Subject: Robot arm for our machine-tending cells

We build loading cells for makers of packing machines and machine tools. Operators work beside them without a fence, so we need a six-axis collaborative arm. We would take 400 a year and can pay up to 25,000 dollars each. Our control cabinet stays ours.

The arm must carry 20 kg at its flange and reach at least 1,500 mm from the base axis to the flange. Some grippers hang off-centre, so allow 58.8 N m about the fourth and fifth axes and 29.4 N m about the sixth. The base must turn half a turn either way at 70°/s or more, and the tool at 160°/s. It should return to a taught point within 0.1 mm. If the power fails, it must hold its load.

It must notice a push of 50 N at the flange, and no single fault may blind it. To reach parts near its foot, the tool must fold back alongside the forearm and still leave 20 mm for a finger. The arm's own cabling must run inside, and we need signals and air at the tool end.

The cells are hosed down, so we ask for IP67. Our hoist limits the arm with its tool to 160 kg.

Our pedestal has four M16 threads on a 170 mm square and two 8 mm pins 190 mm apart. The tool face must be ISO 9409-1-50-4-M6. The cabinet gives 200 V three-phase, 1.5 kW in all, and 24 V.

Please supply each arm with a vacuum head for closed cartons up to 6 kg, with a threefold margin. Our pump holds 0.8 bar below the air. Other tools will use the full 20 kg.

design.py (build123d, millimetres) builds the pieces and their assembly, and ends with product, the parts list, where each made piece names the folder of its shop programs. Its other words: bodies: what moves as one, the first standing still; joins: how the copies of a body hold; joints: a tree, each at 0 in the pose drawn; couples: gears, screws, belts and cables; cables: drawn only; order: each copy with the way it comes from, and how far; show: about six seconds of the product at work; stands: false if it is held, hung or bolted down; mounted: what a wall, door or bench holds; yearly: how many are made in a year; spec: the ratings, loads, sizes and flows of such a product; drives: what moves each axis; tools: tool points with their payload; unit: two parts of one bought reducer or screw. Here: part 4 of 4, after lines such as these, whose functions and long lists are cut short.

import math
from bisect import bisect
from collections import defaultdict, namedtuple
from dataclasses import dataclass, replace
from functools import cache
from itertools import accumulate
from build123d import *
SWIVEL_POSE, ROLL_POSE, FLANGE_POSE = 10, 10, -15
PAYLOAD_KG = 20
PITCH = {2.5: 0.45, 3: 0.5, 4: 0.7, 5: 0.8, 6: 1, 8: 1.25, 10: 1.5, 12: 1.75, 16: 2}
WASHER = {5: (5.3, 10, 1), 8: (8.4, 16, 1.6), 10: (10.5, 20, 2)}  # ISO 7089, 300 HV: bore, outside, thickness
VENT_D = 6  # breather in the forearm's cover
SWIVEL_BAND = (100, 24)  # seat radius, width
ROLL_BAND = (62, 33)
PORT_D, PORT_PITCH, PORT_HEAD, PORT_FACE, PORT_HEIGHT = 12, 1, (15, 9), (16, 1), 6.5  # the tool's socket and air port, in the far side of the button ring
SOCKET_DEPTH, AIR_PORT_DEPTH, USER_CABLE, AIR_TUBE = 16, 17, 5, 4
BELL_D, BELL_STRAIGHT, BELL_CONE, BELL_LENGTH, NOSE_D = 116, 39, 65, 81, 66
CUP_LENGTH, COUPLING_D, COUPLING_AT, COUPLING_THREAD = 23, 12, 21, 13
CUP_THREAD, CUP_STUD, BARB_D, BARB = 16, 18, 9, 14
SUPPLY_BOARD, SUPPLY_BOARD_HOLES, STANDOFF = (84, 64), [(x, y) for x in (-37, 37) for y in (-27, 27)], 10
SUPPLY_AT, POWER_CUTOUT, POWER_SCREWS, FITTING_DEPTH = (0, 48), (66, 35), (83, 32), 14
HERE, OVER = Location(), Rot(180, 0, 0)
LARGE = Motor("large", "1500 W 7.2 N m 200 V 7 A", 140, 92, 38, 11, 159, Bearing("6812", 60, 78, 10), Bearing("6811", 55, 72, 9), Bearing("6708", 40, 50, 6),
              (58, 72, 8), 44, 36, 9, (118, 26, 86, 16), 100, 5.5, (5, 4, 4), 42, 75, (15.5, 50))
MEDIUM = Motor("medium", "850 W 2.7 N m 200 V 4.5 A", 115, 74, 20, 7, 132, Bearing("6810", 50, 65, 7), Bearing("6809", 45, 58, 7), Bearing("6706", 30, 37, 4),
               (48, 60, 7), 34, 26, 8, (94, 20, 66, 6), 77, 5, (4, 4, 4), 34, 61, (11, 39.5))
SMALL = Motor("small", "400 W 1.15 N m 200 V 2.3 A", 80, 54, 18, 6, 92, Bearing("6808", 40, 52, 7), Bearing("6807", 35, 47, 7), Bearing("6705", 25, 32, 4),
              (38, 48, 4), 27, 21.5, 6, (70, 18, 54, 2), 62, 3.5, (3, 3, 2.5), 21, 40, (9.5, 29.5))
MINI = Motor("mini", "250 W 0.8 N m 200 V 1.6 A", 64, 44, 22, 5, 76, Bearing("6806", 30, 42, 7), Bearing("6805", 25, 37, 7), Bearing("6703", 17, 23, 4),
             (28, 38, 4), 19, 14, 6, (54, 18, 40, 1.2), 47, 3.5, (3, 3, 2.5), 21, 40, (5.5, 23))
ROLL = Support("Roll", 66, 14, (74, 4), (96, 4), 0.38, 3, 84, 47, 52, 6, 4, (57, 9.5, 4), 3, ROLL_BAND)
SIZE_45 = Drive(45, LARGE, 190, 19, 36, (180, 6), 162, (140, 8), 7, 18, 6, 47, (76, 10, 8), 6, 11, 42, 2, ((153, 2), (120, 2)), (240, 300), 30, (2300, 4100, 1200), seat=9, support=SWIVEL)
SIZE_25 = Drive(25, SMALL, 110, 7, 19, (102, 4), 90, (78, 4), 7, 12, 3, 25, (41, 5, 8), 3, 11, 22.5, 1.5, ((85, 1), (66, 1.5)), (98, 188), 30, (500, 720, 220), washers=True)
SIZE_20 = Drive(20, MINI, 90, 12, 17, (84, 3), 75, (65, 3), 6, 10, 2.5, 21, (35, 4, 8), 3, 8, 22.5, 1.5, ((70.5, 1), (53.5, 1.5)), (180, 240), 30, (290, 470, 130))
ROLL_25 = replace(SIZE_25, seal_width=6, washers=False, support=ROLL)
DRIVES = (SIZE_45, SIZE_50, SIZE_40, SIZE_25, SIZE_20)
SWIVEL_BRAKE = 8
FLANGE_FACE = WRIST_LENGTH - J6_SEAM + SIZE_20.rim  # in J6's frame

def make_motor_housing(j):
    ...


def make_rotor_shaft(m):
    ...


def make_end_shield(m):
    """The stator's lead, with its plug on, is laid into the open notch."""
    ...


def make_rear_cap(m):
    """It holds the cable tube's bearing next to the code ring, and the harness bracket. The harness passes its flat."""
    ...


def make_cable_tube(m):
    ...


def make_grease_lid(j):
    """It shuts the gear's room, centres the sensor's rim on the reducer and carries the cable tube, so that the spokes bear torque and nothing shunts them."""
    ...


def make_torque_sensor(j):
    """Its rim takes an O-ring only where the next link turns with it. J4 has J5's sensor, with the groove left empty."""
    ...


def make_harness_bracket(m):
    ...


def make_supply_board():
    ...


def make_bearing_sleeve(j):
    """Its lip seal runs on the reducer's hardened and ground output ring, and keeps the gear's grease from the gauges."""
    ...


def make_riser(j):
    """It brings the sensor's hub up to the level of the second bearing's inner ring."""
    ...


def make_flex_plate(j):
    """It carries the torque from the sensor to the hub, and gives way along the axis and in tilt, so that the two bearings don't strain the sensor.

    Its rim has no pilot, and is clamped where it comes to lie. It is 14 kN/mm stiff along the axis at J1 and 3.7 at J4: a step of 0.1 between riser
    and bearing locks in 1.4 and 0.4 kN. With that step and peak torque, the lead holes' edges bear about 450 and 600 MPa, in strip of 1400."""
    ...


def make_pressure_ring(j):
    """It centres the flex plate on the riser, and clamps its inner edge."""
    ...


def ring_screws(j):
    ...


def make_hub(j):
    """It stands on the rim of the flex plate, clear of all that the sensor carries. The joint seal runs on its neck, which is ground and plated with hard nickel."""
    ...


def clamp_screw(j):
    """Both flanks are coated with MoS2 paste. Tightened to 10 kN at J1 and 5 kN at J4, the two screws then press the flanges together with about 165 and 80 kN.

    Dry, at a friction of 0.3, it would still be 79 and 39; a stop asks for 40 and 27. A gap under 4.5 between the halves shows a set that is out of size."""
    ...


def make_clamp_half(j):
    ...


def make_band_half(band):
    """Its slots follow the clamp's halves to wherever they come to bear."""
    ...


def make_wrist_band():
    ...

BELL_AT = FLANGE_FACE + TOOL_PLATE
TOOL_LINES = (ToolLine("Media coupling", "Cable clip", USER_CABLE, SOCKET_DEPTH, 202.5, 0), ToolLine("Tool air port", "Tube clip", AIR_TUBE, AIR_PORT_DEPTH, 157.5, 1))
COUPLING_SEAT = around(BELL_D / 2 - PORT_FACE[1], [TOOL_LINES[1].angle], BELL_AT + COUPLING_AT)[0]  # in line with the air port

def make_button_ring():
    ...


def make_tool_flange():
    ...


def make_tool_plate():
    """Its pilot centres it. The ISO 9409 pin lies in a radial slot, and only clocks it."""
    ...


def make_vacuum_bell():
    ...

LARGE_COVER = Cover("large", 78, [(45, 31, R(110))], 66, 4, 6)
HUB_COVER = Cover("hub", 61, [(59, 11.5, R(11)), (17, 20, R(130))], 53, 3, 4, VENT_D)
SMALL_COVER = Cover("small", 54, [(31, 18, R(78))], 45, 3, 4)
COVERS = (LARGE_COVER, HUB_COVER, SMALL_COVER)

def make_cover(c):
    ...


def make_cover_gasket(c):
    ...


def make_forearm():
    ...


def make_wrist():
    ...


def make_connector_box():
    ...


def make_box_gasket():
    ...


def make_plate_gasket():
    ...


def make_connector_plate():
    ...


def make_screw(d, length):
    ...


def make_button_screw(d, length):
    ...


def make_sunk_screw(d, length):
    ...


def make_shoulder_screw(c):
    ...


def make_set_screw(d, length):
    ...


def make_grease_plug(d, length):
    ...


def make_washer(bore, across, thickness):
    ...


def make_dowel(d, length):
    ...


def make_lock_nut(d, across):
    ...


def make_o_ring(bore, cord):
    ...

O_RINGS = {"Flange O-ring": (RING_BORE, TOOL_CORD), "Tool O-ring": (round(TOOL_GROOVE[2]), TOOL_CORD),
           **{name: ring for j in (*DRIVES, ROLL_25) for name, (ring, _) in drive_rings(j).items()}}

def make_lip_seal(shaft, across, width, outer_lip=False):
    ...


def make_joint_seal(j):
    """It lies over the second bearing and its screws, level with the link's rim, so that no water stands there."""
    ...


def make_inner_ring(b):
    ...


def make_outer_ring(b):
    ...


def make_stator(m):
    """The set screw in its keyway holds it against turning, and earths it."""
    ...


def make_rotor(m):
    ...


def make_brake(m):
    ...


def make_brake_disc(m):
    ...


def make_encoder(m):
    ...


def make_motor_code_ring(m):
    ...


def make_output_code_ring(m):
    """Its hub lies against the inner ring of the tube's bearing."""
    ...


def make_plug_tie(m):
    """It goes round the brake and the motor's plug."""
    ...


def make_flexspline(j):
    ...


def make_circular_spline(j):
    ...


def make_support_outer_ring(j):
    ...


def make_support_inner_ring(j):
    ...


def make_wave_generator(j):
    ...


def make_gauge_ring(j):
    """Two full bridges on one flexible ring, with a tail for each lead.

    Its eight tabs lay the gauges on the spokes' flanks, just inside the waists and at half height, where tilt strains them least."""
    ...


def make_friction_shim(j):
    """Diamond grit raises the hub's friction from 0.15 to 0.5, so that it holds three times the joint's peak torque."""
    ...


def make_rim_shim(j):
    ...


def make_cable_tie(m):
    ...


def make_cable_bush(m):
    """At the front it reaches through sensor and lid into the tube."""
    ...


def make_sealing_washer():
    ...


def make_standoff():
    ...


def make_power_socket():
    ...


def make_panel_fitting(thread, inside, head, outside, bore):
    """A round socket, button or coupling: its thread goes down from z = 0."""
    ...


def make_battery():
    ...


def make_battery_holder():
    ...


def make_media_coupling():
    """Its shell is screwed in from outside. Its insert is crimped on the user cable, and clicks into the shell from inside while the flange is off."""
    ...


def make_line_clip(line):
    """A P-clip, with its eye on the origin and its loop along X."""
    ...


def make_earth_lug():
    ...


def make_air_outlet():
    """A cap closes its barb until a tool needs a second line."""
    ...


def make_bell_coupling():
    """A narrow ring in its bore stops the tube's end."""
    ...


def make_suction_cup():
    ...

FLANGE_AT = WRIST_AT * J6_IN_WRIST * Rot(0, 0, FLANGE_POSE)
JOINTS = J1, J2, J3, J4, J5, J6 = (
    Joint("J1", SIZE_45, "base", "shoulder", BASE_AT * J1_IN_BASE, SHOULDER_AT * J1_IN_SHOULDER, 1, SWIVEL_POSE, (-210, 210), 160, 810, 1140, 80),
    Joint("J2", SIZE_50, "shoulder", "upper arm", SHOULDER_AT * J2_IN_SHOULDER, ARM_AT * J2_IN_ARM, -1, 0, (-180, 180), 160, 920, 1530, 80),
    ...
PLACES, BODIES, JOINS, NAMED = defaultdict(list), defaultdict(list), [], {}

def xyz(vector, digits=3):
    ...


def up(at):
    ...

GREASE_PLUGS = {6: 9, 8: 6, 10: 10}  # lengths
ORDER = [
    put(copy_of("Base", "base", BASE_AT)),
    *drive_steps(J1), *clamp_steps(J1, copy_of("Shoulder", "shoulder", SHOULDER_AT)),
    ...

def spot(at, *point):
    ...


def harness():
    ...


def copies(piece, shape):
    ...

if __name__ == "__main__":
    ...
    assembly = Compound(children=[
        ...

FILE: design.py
        *copies("Motor housing 25", make_motor_housing(SIZE_25)),  # Motor housing 25
        *copies("End shield small", make_end_shield(SMALL)),  # End shield small
        *copies("Rear cap small", make_rear_cap(SMALL)),  # Rear cap small
        *copies("Rotor shaft small", make_rotor_shaft(SMALL)),  # Rotor shaft small
        *copies("Torque sensor 25", make_torque_sensor(SIZE_25)),  # Torque sensor 25
        *copies("Stator small", make_stator(SMALL)),  # Stator small
        *copies("Rotor small", make_rotor(SMALL)),  # Rotor small
        *copies("Grease lid 25", make_grease_lid(SIZE_25)),  # Grease lid 25
        *copies("Cable tube small", make_cable_tube(SMALL)),  # Cable tube small
        *copies("Brake small", make_brake(SMALL)),  # Brake small
        *copies("Flexspline 25", make_flexspline(SIZE_25)),  # Flexspline 25
        *copies("Circular spline 25", make_circular_spline(SIZE_25)),  # Circular spline 25
        *copies("Wave generator 25", make_wave_generator(SIZE_25)),  # Wave generator 25
        *copies("Bearing 6705 outer ring", make_outer_ring(SMALL.tail)),  # Bearing 6705 outer ring
        *copies("Bearing 6705 inner ring", make_inner_ring(SMALL.tail)),  # Bearing 6705 inner ring
        *copies("Plug tie small", make_plug_tie(SMALL)),  # Plug tie small
        *copies("Motor code ring small", make_motor_code_ring(SMALL)),  # Motor code ring small
        *copies("Output code ring small", make_output_code_ring(SMALL)),  # Output code ring small
        *copies("Bearing 6807 outer ring", make_outer_ring(SMALL.rear)),  # Bearing 6807 outer ring
        *copies("Bearing 6807 inner ring", make_inner_ring(SMALL.rear)),  # Bearing 6807 inner ring
        *copies("Bearing 6808 outer ring", make_outer_ring(SMALL.front)),  # Bearing 6808 outer ring
        *copies("Bearing 6808 inner ring", make_inner_ring(SMALL.front)),  # Bearing 6808 inner ring
        *copies("Gauge ring 25", make_gauge_ring(SIZE_25)),  # Gauge ring 25
        *copies("Cable bush small", make_cable_bush(SMALL)),  # Cable bush small
        *copies("Sensor O-ring 25", make_o_ring(*O_RINGS["Sensor O-ring 25"])),  # Sensor O-ring 25
        *copies("Shaft seal small", make_lip_seal(*SMALL.seal)),  # Shaft seal small
        *copies("Housing O-ring 25", make_o_ring(*O_RINGS["Housing O-ring 25"])),  # Housing O-ring 25
        *copies("Tube seal small", make_lip_seal(SMALL.tube_d, SMALL.wave_recess, 4)),  # Tube seal small
        *copies("Lid O-ring 25", make_o_ring(*O_RINGS["Lid O-ring 25"])),  # Lid O-ring 25
        *copies("Face O-ring 25", make_o_ring(*O_RINGS["Face O-ring 25"])),  # Face O-ring 25
        *copies("Brake disc small", make_brake_disc(SMALL)),  # Brake disc small
        *copies("Encoder small", make_encoder(SMALL)),  # Encoder small
        *copies("Harness bracket small", make_harness_bracket(SMALL)),  # Harness bracket small
        *copies("Cable tie small", make_cable_tie(SMALL)),  # Cable tie small
        *copies("Roll sleeve", make_bearing_sleeve(ROLL_25)),  # Roll sleeve
        *copies("Roll grease seal", make_lip_seal(ROLL_25.output_d, *ROLL.grease_seal)),  # Roll grease seal
        *copies("Roll bearing outer ring", make_support_outer_ring(ROLL_25)),  # Roll bearing outer ring
        *copies("Roll bearing inner ring", make_support_inner_ring(ROLL_25)),  # Roll bearing inner ring
        *copies("Roll joint seal", make_joint_seal(ROLL_25)),  # Roll joint seal
        *copies("Roll riser", make_riser(ROLL_25)),  # Roll riser
        *copies("Roll flex plate", make_flex_plate(ROLL_25)),  # Roll flex plate
        *copies("Roll pressure ring", make_pressure_ring(ROLL_25)),  # Roll pressure ring
        *copies("Roll rim shim", make_rim_shim(ROLL_25)),  # Roll rim shim
        *copies("Forearm", make_forearm()),  # Forearm
        *copies("Air outlet", make_air_outlet()),  # Air outlet
        *copies("Friction shim 25", make_friction_shim(SIZE_25)),  # Friction shim 25
        *copies("Roll hub", make_hub(ROLL_25)),  # Roll hub
        *copies("Roll clamp half", make_clamp_half(ROLL_25)),  # Roll clamp half
        *copies("Roll hub O-ring", make_o_ring(*O_RINGS["Roll hub O-ring"])),  # Roll hub O-ring
        *copies("Output seal 25", make_lip_seal(SIZE_25.output_d, SIZE_25.seal_d, SIZE_25.seal_width)),  # Output seal 25
        *copies("Wrist", make_wrist()),  # Wrist
        *copies("Motor housing 20", make_motor_housing(SIZE_20)),  # Motor housing 20
        *copies("End shield mini", make_end_shield(MINI)),  # End shield mini
        *copies("Rear cap mini", make_rear_cap(MINI)),  # Rear cap mini
        *copies("Rotor shaft mini", make_rotor_shaft(MINI)),  # Rotor shaft mini
        *copies("Torque sensor 20", make_torque_sensor(SIZE_20)),  # Torque sensor 20
        *copies("Stator mini", make_stator(MINI)),  # Stator mini
        *copies("Rotor mini", make_rotor(MINI)),  # Rotor mini
        *copies("Grease lid 20", make_grease_lid(SIZE_20)),  # Grease lid 20
        *copies("Cable tube mini", make_cable_tube(MINI)),  # Cable tube mini
        *copies("Brake mini", make_brake(MINI)),  # Brake mini
        *copies("Flexspline 20", make_flexspline(SIZE_20)),  # Flexspline 20
        *copies("Circular spline 20", make_circular_spline(SIZE_20)),  # Circular spline 20
        *copies("Wave generator 20", make_wave_generator(SIZE_20)),  # Wave generator 20
        *copies("Bearing 6703 outer ring", make_outer_ring(MINI.tail)),  # Bearing 6703 outer ring
        *copies("Bearing 6703 inner ring", make_inner_ring(MINI.tail)),  # Bearing 6703 inner ring
        *copies("Plug tie mini", make_plug_tie(MINI)),  # Plug tie mini
        *copies("Motor code ring mini", make_motor_code_ring(MINI)),  # Motor code ring mini
        *copies("Output code ring mini", make_output_code_ring(MINI)),  # Output code ring mini
        *copies("Bearing 6805 outer ring", make_outer_ring(MINI.rear)),  # Bearing 6805 outer ring
        *copies("Bearing 6805 inner ring", make_inner_ring(MINI.rear)),  # Bearing 6805 inner ring
        *copies("Bearing 6806 outer ring", make_outer_ring(MINI.front)),  # Bearing 6806 outer ring
        *copies("Bearing 6806 inner ring", make_inner_ring(MINI.front)),  # Bearing 6806 inner ring
        *copies("Gauge ring 20", make_gauge_ring(SIZE_20)),  # Gauge ring 20
        *copies("Cable bush mini", make_cable_bush(MINI)),  # Cable bush mini
        *copies("Sensor O-ring 20", make_o_ring(*O_RINGS["Sensor O-ring 20"])),  # Sensor O-ring 20
        *copies("Shaft seal mini", make_lip_seal(*MINI.seal)),  # Shaft seal mini
        *copies("Housing O-ring 20", make_o_ring(*O_RINGS["Housing O-ring 20"])),  # Housing O-ring 20
        *copies("Tube seal mini", make_lip_seal(MINI.tube_d, MINI.wave_recess, 4)),  # Tube seal mini
        *copies("Lid O-ring 20", make_o_ring(*O_RINGS["Lid O-ring 20"])),  # Lid O-ring 20
        *copies("Face O-ring 20", make_o_ring(*O_RINGS["Face O-ring 20"])),  # Face O-ring 20
        *copies("Brake disc mini", make_brake_disc(MINI)),  # Brake disc mini
        *copies("Encoder mini", make_encoder(MINI)),  # Encoder mini
        *copies("Harness bracket mini", make_harness_bracket(MINI)),  # Harness bracket mini
        *copies("Cable tie mini", make_cable_tie(MINI)),  # Cable tie mini
        *copies("Output seal 20", make_lip_seal(SIZE_20.output_d, SIZE_20.seal_d, SIZE_20.seal_width)),  # Output seal 20
        *copies("Wrist band", make_wrist_band()),  # Wrist band
        *copies("Friction shim 20", make_friction_shim(SIZE_20)),  # Friction shim 20
        *copies("Button ring", make_button_ring()),  # Button ring
        *copies("Tool flange", make_tool_flange()),  # Tool flange
        *copies("Tool plate", make_tool_plate()),  # Tool plate
        *copies("Teach button", make_panel_fitting(8, 14, 11, 1.5, 0)),  # Teach button
        *copies("Media coupling", make_media_coupling()),  # Media coupling
        *copies("Tool air port", make_panel_fitting(PORT_D, AIR_PORT_DEPTH, *PORT_HEAD, AIR_TUBE)),  # Tool air port
        *copies("Cable clip", make_line_clip(TOOL_LINES[0])),  # Cable clip
        *copies("Tube clip", make_line_clip(TOOL_LINES[1])),  # Tube clip
        *copies("Flange O-ring", make_o_ring(*O_RINGS["Flange O-ring"])),  # Flange O-ring
        *copies("Sealing washer", make_sealing_washer()),  # Sealing washer
        *copies("Tool O-ring", make_o_ring(*O_RINGS["Tool O-ring"])),  # Tool O-ring
        *copies("Vacuum bell", make_vacuum_bell()),  # Vacuum bell
        *copies("Bell coupling", make_bell_coupling()),  # Bell coupling
        *copies("Suction cup", make_suction_cup()),  # Suction cup
        *copies("Connector plate", make_connector_plate()),  # Connector plate
        *copies("Battery holder", make_battery_holder()),  # Battery holder
        *copies("Standoff", make_standoff()),  # Standoff
        *copies("Box gasket", make_box_gasket()),  # Box gasket
        *copies("Connector box", make_connector_box()),  # Connector box
        *copies("Serrated washer", make_washer(*WASHER[5])),  # Serrated washer
        *copies("Earth lug", make_earth_lug()),  # Earth lug
        *copies("Power socket", make_power_socket()),  # Power socket
        *copies("Signal socket", make_panel_fitting(16, FITTING_DEPTH, 22, 16, 15)),  # Signal socket
        *copies("Lock nut M16", make_lock_nut(16, 24)),  # Lock nut M16
        *copies("User socket", make_panel_fitting(16, FITTING_DEPTH, 22, 16, 15)),  # User socket
        *copies("Air coupling", make_panel_fitting(12, FITTING_DEPTH, 16, 12, 4)),  # Air coupling
        *copies("Lock nut M12", make_lock_nut(12, 18)),  # Lock nut M12
        *copies("Supply board", make_supply_board()),  # Supply board
        *copies("Battery", make_battery()),  # Battery
        *copies("Plate gasket", make_plate_gasket()),  # Plate gasket
        *copies("Cover large", make_cover(LARGE_COVER)),  # Cover large
        *copies("Cover gasket large", make_cover_gasket(LARGE_COVER)),  # Cover gasket large
        *copies("Shoulder screw M4x10", make_shoulder_screw(LARGE_COVER)),  # Shoulder screw M4x10
        *copies("Cover small", make_cover(SMALL_COVER)),  # Cover small
        *copies("Cover gasket small", make_cover_gasket(SMALL_COVER)),  # Cover gasket small
        *copies("Shoulder screw M3x10", make_shoulder_screw(SMALL_COVER)),  # Shoulder screw M3x10
        *copies("Cover hub", make_cover(HUB_COVER)),  # Cover hub
        *copies("Breather", make_panel_fitting(VENT_D, 8, 9, 2, 0)),  # Breather
        *copies("Lock nut M6", make_lock_nut(6, 10)),  # Lock nut M6
        *copies("Cover gasket hub", make_cover_gasket(HUB_COVER)),  # Cover gasket hub
        *copies("Swivel band half", make_band_half(SWIVEL_BAND)),  # Swivel band half
        *copies("Roll band half", make_band_half(ROLL_BAND)),  # Roll band half
        *copies("Grease plug M8", make_grease_plug(8, GREASE_PLUGS[8])),  # Grease plug M8
        *copies("Grease plug M6", make_grease_plug(6, GREASE_PLUGS[6])),  # Grease plug M6
        *copies("Grease plug M10", make_grease_plug(10, GREASE_PLUGS[10])),  # Grease plug M10
        *copies("Button screw M3x6", make_button_screw(3, 6)),  # Button screw M3x6
        *copies("Button screw M4x6", make_button_screw(4, 6)),  # Button screw M4x6
        *copies("Button screw M4x12", make_button_screw(4, 12)),  # Button screw M4x12
        *copies("Button screw M5x10", make_button_screw(5, 10)),  # Button screw M5x10
        *copies("Button screw M6x8", make_button_screw(6, 8)),  # Button screw M6x8
        *copies("Dowel 3x6", make_dowel(3, 6)),  # Dowel 3x6
        *copies("Dowel 3x8", make_dowel(3, 8)),  # Dowel 3x8
        *copies("Dowel 4x8", make_dowel(4, 8)),  # Dowel 4x8
        *copies("Dowel 5x12", make_dowel(5, 12)),  # Dowel 5x12
        *copies("Dowel 6x12", make_dowel(6, 12)),  # Dowel 6x12

        *copies("Screw M2.5x8", make_screw(2.5, 8)),  # Screw M2.5x8
        *copies("Screw M3x6", make_screw(3, 6)),  # Screw M3x6
        *copies("Screw M3x10", make_screw(3, 10)),  # Screw M3x10
        *copies("Screw M3x12", make_screw(3, 12)),  # Screw M3x12
        *copies("Screw M3x25", make_screw(3, 25)),  # Screw M3x25
        *copies("Screw M3x35", make_screw(3, 35)),  # Screw M3x35
        *copies("Screw M3x40", make_screw(3, 40)),  # Screw M3x40
        *copies("Screw M4x8", make_screw(4, 8)),  # Screw M4x8
        *copies("Screw M4x10", make_screw(4, 10)),  # Screw M4x10
        *copies("Screw M4x12", make_screw(4, 12)),  # Screw M4x12
        *copies("Screw M4x16", make_screw(4, 16)),  # Screw M4x16
        *copies("Screw M4x20", make_screw(4, 20)),  # Screw M4x20
        *copies("Screw M4x30", make_screw(4, 30)),  # Screw M4x30
        *copies("Screw M4x35", make_screw(4, 35)),  # Screw M4x35
        *copies("Screw M4x40", make_screw(4, 40)),  # Screw M4x40
        *copies("Screw M4x45", make_screw(4, 45)),  # Screw M4x45
        *copies("Screw M4x55", make_screw(4, 55)),  # Screw M4x55
        *copies("Screw M4x70", make_screw(4, 70)),  # Screw M4x70
        *copies("Screw M5x12", make_screw(5, 12)),  # Screw M5x12
        *copies("Screw M5x20", make_screw(5, 20)),  # Screw M5x20
        *copies("Screw M5x25", make_screw(5, 25)),  # Screw M5x25
        *copies("Screw M5x50", make_screw(5, 50)),  # Screw M5x50
        *copies("Screw M5x70", make_screw(5, 70)),  # Screw M5x70
        *copies("Screw M6x20", make_screw(6, 20)),  # Screw M6x20
        *copies("Screw M6x25", make_screw(6, 25)),  # Screw M6x25
        *copies("Screw M6x35", make_screw(6, 35)),  # Screw M6x35
        *copies("Screw M6x50", make_screw(6, 50)),  # Screw M6x50
        *copies("Screw M6x110", make_screw(6, 110)),  # Screw M6x110
        *copies("Screw M8x20", make_screw(8, 20)),  # Screw M8x20
        *copies("Screw M8x25", make_screw(8, 25)),  # Screw M8x25
        *copies("Screw M8x65", make_screw(8, 65)),  # Screw M8x65
        *copies("Screw M10x20", make_screw(10, 20)),  # Screw M10x20
        *copies("Screw M10x40", make_screw(10, 40)),  # Screw M10x40
        *copies("Set screw M2.5x5", make_set_screw(2.5, 5)),  # Set screw M2.5x5
        *copies("Set screw M4x6", make_set_screw(4, 6)),  # Set screw M4x6
        *copies("Set screw M6x6", make_set_screw(6, 6)),  # Set screw M6x6
        *copies("Sunk screw M4x16", make_sunk_screw(4, 16)),  # Sunk screw M4x16
        *copies("Washer M5", make_washer(*WASHER[5])),  # Washer M5
        *copies("Washer M8", make_washer(*WASHER[8])),  # Washer M8
        *copies("Washer M10", make_washer(*WASHER[10])),  # Washer M10
    ])

WHITE, BLUE, ALUMINIUM, STEEL = "#f1f2f4 paint", "#1466b8 paint", "aluminium 6061-T6", "alloy steel 42CrMo4"


def made(material, finish, *names):
    return {n: {"folder": n.lower().replace(" ", "_"), "material": material, "finish": finish} for n in names}


def bought(name, material, finish, grams, *threads, **more):
    return {"bought": name, "material": material, "finish": finish, "grams": grams, **({"threads": list(threads)} if threads else {}), **more}


def male(d, pitch, length, plain=0):
    return {"male": True, "d": d, "pitch": pitch, "from": [0, 0, -plain], "to": [0, 0, -length]}


def female(holes, at=HERE):
    return [{"male": False, "d": holes.d, "pitch": PITCH[holes.d], "from": xyz(spot(at * p, 0, 0, 0)), "to": xyz(spot(at * p, 0, 0, -holes.depth))} for p in holes.places]


def brake_pieces(name, torque, brake, disc):
    holding = f"spring-applied brake 24 V {torque} N m"
    return {f"Brake {name}": bought(holding, "steel", "zinc steel", brake), f"Brake disc {name}": bought(holding, "steel", "#6b5a45 paint", disc)}


def motor_pieces(m, stator, rotor, brake, disc, encoder):
    motor = f"frameless servo motor kit {m.stator_d} mm {m.rating}"
    reader = f"dual hollow absolute encoder {m.brake[0]} mm 5 V RS-485 with backup input"
    pieces = {"Stator": bought(motor, "steel", "copper", stator), "Rotor": bought(motor, "steel", "dark grey paint", rotor),
              "Encoder": bought(reader, "aluminium", "#1d5c36 paint", encoder),
              **{f"{ring} code ring": bought(f"absolute code ring {bore}x{m.code_d} with a set screw hub", "steel", "blackened steel", round((m.code_d**2 - bore**2) / 42), *female(hole))
                 for ring, bore, hole in zip(("Motor", "Output"), (m.flats, m.tube_d), m.code_screws)},
              "Shaft seal": bought("lip seal {}x{}x{}".format(*m.seal), "rubber FKM", "#5a3324 rubber", round(m.seal[1] / 5)),
              "Tube seal": bought(f"lip seal {m.tube_d}x{m.wave_recess}x4", "rubber FKM", "#5a3324 rubber", round(m.wave_recess / 5)),
              "Cable bush": bought(f"push-in cable bush for a {m.tube_bore} mm hole", "PA6", "black plastic", round(m.tube_bore**1.5 / 80, 1)),
              "Cable tie": bought("cable tie 3 mm", "PA6", "black plastic", 1, flexible=True), "Plug tie": bought("cable tie 3 mm, heat stabilised", "PA6", "black plastic", 1, flexible=True)}
    # The rotor's bearings have the wider clearance C3, for their tight seats and the warm shaft.
    rings = {f"Bearing {b.name} {ring} ring": bought(f"ball bearing {b.name}-{kind} {b.bore}x{b.across}x{b.width}", "bearing steel 100Cr6", "steel", round((b.across**2 - b.bore**2) * b.width / 480))
             for b, kind in ((m.front, "2RZ/C3"), (m.rear, "2RZ/C3"), (m.tail, "2RZ")) for ring in ("outer", "inner")}
    return {**made(STEEL, "steel", f"Rotor shaft {m.name}", f"Cable tube {m.name}"), **made("steel C45", "blackened steel", f"End shield {m.name}"), **made(ALUMINIUM, "aluminium", f"Rear cap {m.name}"),
            **made("mild steel S235", "zinc steel", f"Harness bracket {m.name}"), **{f"{n} {m.name}": p for n, p in pieces.items()}, **rings,
            **brake_pieces(m.name, m.brake[3], brake, disc)}


def drive_pieces(j):
    # The lip seals of output and cable tube come with the reducer, to its diameters.
    ratios = " or ".join(sorted({f"{joint.ratio}:1" for joint in JOINTS if joint.drive.size == j.size}))
    reducer = f"hollow strain wave reducer size {j.size}, {ratios}, with crossed roller bearing"
    pieces = {"Flexspline": bought(reducer, "steel", "steel", j.grams[0]), "Circular spline": bought(reducer, "steel", "blackened steel", j.grams[1], *female(j.output_screws.tapped())),
              "Wave generator": bought(reducer, "steel", "steel", j.grams[2]),
              "Friction shim": bought(f"diamond-coated friction shim for a {j.hub_bolts[0]} mm bolt circle", "steel", "nickel", round(j.hub_r**2 / 300, 1)),
              "Gauge ring": bought("eight strain gauges on a flexible ring, two separate full bridges 1000 ohm", "PET", "#c98a1e plastic", round(j.size / 40, 1))}
    if not j.support:
        pieces["Output seal"] = bought(f"lip seal {j.output_d}x{j.seal_d}x{j.seal_width}", "rubber FKM", "#5a3324 rubber", round(j.size**2 / 25))
    return {**made(ALUMINIUM, "aluminium", f"Motor housing {j.size}"), **made(STEEL, "nickel", f"Torque sensor {j.size}"), **made("steel C45", "blackened steel", f"Grease lid {j.size}"),
            **{f"{n} {j.size}": p for n, p in pieces.items()}}


def support_pieces(j, outer, inner):
    s = j.support
    bearing = f"sealed crossed roller bearing with mounting and pin holes {s.bore}x{j.across}x{j.inner_top - j.sleeve_top:g}"
    return {**made("steel C45", "nickel", f"{s.name} hub"), **made(ALUMINIUM, "aluminium", f"{s.name} sleeve"), **made(STEEL, "zinc steel", f"{s.name} clamp half"),
            **made("aluminium 5052-H32", BLUE, f"{s.name} band half"), **made(ALUMINIUM, "aluminium", f"{s.name} riser"), **made("steel C45", "blackened steel", f"{s.name} pressure ring"),
            **made("stainless spring steel 301", "stainless steel", f"{s.name} flex plate"),
            f"{s.name} rim shim": bought(f"diamond-coated friction shim for a {s.bolts[0]} mm bolt circle", "steel", "nickel", round((j.hub_pilot**2 - s.bore**2) / 900, 1)),
            f"{s.name} grease seal": bought("thin-section lip seal {}x{}x{}".format(j.output_d, *s.grease_seal), "rubber FKM", "#5a3324 rubber", round(j.size**2 / 90)),
            f"{s.name} joint seal": bought(f"rubber-cased double lip seal {j.land_d}x{j.seal_d}x{j.seal_width}", "rubber FKM", "#5a3324 rubber", round(j.size**2 / 25)),
            f"{s.name} bearing outer ring": bought(bearing, "bearing steel 100Cr6", "steel", outer),
            f"{s.name} bearing inner ring": bought(bearing, "bearing steel 100Cr6", "steel", inner, *female(ring_screws(j).tapped()))}


STANDARDS = {"Screw": "ISO4762", "Button screw": "ISO7380", "Sunk screw": "ISO10642", "Set screw": "ISO4026", "Washer": "ISO7089", "Dowel": "ISO2338"}
PIECES = {
    **made("aluminium A356", WHITE, "Base", "Connector box", "Shoulder", "Upper arm", "Elbow", "Forearm", "Wrist"),
    **made("PC-ABS", "#f1f2f4 plastic", *[f"Cover {c.name}" for c in COVERS]),
    **made("rubber NBR", "grey rubber", "Box gasket", "Plate gasket"), **made("foam", "grey rubber", *[f"Cover gasket {c.name}" for c in COVERS]),  # closed-cell EPDM
    **made(ALUMINIUM, BLUE, "Wrist band"), **made(ALUMINIUM, "aluminium", "Button ring", "Tool plate"), **made(ALUMINIUM, WHITE, "Vacuum bell"),
    **made("stainless steel 303", "stainless steel", "Tool flange"), **made("mild steel S235", WHITE, "Connector plate"), **made("FR4", "green", "Sensor board", "Supply board"),
    **brake_pieces("swivel", SWIVEL_BRAKE, 1450, 250),
    **motor_pieces(LARGE, 3300, 1020, 1450, 250, 140), **motor_pieces(MEDIUM, 1300, 320, 680, 110, 90), **motor_pieces(SMALL, 480, 115, 300, 55, 50),
    **motor_pieces(MINI, 330, 110, 185, 30, 30), **{n: p for j in DRIVES for n, p in drive_pieces(j).items()}, **support_pieces(SIZE_45, 1050, 1750), **support_pieces(ROLL_25, 290, 400),
    **{n: {"bought": f"{STANDARDS[n.rpartition(' ')[0]]} {n.rpartition(' ')[2]}"} for n in PLACES if n.rpartition(" ")[0] in STANDARDS},
    **{s.piece: {"bought": f"{s.standard} M{s.d}x{s.length}", "finish": "zinc steel"} for s in map(clamp_screw, (SIZE_45, ROLL_25))},  # zinc flake: they lie outside the seals
    **{f"Grease plug M{d}": bought(f"socket screw plug M{d}x{length} with sealing patch and nylon tip", "steel", "blackened steel", round(d * d * length / 200, 1), male(d, PITCH[d], length))
       for d, length in GREASE_PLUGS.items()},
    **{c.screws.piece: bought(f"shoulder screw M{c.d}, shoulder {c.shoulder_d}x{c.screws.grip}, with dry locking patch", "stainless steel", "stainless steel", c.d / 2,
                              male(c.d, PITCH[c.d], c.screws.length, c.screws.grip)) for c in COVERS},
    "Lock nut M16": {"bought": "ISO4035 M16x1.5"}, "Lock nut M12": {"bought": "ISO4035 M12x1"}, "Lock nut M6": {"bought": "ISO4035 M6"}, "Standoff": {"bought": f"STANDOFF M3x{STANDOFF}"},
    **{n: {"bought": f"ORING {bore}x{cord}", "material": "rubber NBR"} for n, (bore, cord) in O_RINGS.items()},
    "Sealing washer": bought("copper sealing washer DIN 7603 A 6x10", "copper", "copper", 0.4),
    "Spacer": bought("spacer 2.7x5x3", "brass", "brass", 0.4),
    "Power socket": bought("rectangular power socket size 10B, 75 poles 250 V 10 A and earth, IP67", "aluminium", "grey paint", 190),
    "Signal socket": bought("round signal socket M16, 24 poles 24 V 1 A, IP67", "brass", "chrome", 30, male(16, 1.5, 14)),
    "User socket": bought("round user socket M16, 16 poles 24 V 2 A, IP67", "brass", "chrome", 30, male(16, 1.5, 14)),
    "Air coupling": bought("bulkhead push-in coupling for 4 mm tube", "brass", "chrome", 18, male(12, 1, 14)),
    "Teach button": bought("push button M8, 24 V, IP67", "stainless steel", "blackened steel", 5, male(8, 1.25, 14)),
    "Motor socket": bought("keyed plug pair, 4 poles in one row at 4.2 mm, 600 V 13 A", "PA6", "orange plastic", 5),
    "Media coupling": bought("tool socket M12, 17 poles 24 V 1.5 A, IP67, with seal, cap and click-in crimp insert", "brass", "chrome", 12, male(PORT_D, PORT_PITCH, SOCKET_DEPTH)),
    "Tool air port": bought("bulkhead push-in union M12x1 for 4 mm tube, with seal and blanking plug", "brass", "chrome", 16, male(PORT_D, PORT_PITCH, AIR_PORT_DEPTH)),
    **{line.clip: bought(f"P-clip for {line.d} mm", "PA6", "black plastic", 0.2) for line in TOOL_LINES},
    "Earth tab": bought("angled flat tab 6.3x0.8 with toothed M4 eye", "brass", "tin", 0.8),
    "Breather": bought("membrane breather M6 with seal, IP67", "PA6", "dark grey plastic", 1, male(VENT_D, 1, 8)),
    "Serrated washer": bought("serrated lock washer DIN 6798 A 5.3", "stainless steel", "stainless steel", 0.3),
    "Bond lug": bought("toothed ring terminal M4 with upright barrel, for 1.5 mm2", "copper", "tin", 0.7),
    "Battery": bought("primary lithium battery pack 3.6 V 5 Ah with protection diode and plug", "ABS", "blue plastic", 42),
    "Battery holder": bought("snap-in holder for a two-cell pack", "ABS", "black plastic", 7),
    "Earth lug": bought("ring terminal M5 for 6 mm2", "copper", "tin", 2),
    "Air outlet": bought("elbow M10 from 4 mm push-in to a 9 mm barb, with cap", "brass", "brass", 30, male(10, 1.5, 9)),
    "Bell coupling": bought("straight push-in coupling M12x1 for 4 mm tube, with seal", "brass", "chrome", 18, male(COUPLING_D, PORT_PITCH, COUPLING_THREAD)),
    "Suction cup": bought("bellows suction cup 64 mm with M16 stud", "silicone", "#f1f2f4 rubber", 60, male(CUP_THREAD, PITCH[CUP_THREAD], CUP_STUD)),
}


def hinges(joint):
    axis = {"at": xyz(joint.seat.position), "axis": xyz(up(joint.seat) * joint.way, 6), "type": "hinge", "on": joint.on}
    return [{"name": joint.name, **axis, "moves": joint.moves, "range": [end - joint.pose for end in joint.range]}, {"name": f"{joint.name} rotor", **axis, "moves": f"{joint.name} rotor"}]


def cup_down(lean, lift):
    return {"J2": lean, "J3": lift, "J5": 90 + lift - lean}


OVER_LOAD, ON_LOAD = cup_down(12, -2), cup_down(35, -12)

product = {
    "name": "Six-axis collaborative robot arm, 20 kg payload",
    "yearly": 400,
    "pieces": PIECES,
    "bodies": dict(BODIES),
    "joins": JOINS,
    "joints": [hinge for joint in JOINTS for hinge in hinges(joint)],
    # The flexspline stands and the circular spline turns, so the rotor makes one turn more than the catalogue's ratio.
    "couples": [{"follows": f"{j.name} rotor", "drive": j.name, "ratio": j.ratio + 1, "between": NAMED[j.name]["reducer"], "unit": True} for j in JOINTS],
    "drives": [{"joint": j.name, "by": NAMED[j.name]["motor"], "rated": j.rated, "peak": j.peak, "speed": j.speed, "brake": True} for j in JOINTS],
    "tools": [{"on": "Tool flange-1", "at": xyz(spot(FLANGE_AT, 0, 0, FLANGE_FACE)), "payload_kg": PAYLOAD_KG}],
    # Supply, all from the control cabinet, whose two-channel stop circuit cuts the amplifiers and drops the brakes:
    #   200 V three-phase, one fused amplifier a motor: J1 and J2 7 A (limit 12 A), J3 4.5 A (11 A), J4 and J5 2.3 A (5 A), J6 1.6 A (3.5 A).
    #     Power socket (two poles a phase for J1 to J3), one orange cable a joint (1.3, 1.3, 1 and 0.5 mm2), the motor's plug, stator.
    #   Earth: a core in each orange cable through the plug to the lug on the end shield. At J2 to J6 a yellow lead goes from a tab of its own on that shield
    #     to the lug in the link that holds the motor. No contact takes more than one wire.
    #     A yellow lead goes from the power socket to the box, and 6 mm2 from the base to the floor.
    #   24 V 3 A for the six brakes, one output each: two more cores in each orange cable, which pass the 200 V plug and end in the brake's own socket.
    #   24 V 0.5 A for logic, on a pole for each channel: signal socket, supply board, which makes three fused rails of 5 V.
    #   Encoders, 5 V 0.6 A and the 3.6 V backup of the battery: one green cable each, with an RS-485 pair of its own to its amplifier (4 Mbit/s, read at 16 kHz).
    #     The stop circuit trips at each axis limit by the turns of both rings, and stays tripped if a count is lost.
    #   Torque, channels A and B, 5 V 0.15 A each: a violet bus each, with one board a joint, and a grey lead from that board to its own bridge.
    #     Each board checks its 5 V against its own reference. The cabinet stops the arm if a channel falls silent or reports a wrong voltage.
    #   The teach buttons plug into channel A's board at J6.
    #   16 user cores, of which two pairs carry 24 V 2 A: user socket, black cable, media coupling in the side of the button ring.
    #   Air: one 4 mm tube to the port beside the media coupling, from which a short tube leads to the vacuum head, and one to the capped outlet on the forearm. Pump and valve stand at the cabinet.
    # The cables are loose, greased cores in a braid, with 5 mm of slack to twist between the two ties of a joint; a bush lines each mouth of a tube.
    # The short air tube belongs to the vacuum head, and turns with it.
    "cables": harness(),
    "order": ORDER,
    "show": [{"move": {"J1": 45, **OVER_LOAD, "J4": 180 - ROLL_POSE}, "seconds": 1.5}, {"move": ON_LOAD, "seconds": 0.6}, {"move": OVER_LOAD, "seconds": 0.6},
             {"move": {"J1": -167, "J6": 45}, "seconds": 2.7}, {"move": ON_LOAD, "seconds": 0.6}, {"move": OVER_LOAD, "seconds": 0.6}],
    "stands": False,
    "mounted": ["Base-1"],
    # The payload holds for the flange. This head's one cup pulls 210 N at 0.8 bar below the air, and so lifts 7 kg with a margin of three.
    "spec": {"grams": 141500, "ip": 67, "volts": 200, "watts": 1500, "mates": [["Tool flange-1", "PCD 50"]],
             "loads": [{"on": "Tool flange-1", "newtons": 200, "way": [0, 0, -1]}, *[{"joint": n, "newton_metres": t} for n, t in (("J4", 58.8), ("J5", 58.8), ("J6", 29.4))]],
             "flows": [{"of": "air", "bar": 0.8, "bore": 6, "in": xyz(spot(FLANGE_AT, 0, 0, BELL_AT + BELL_LENGTH + 5)), "out": xyz(spot(FLANGE_AT * COUPLING_SEAT, 0, 0, -3))}]},
}
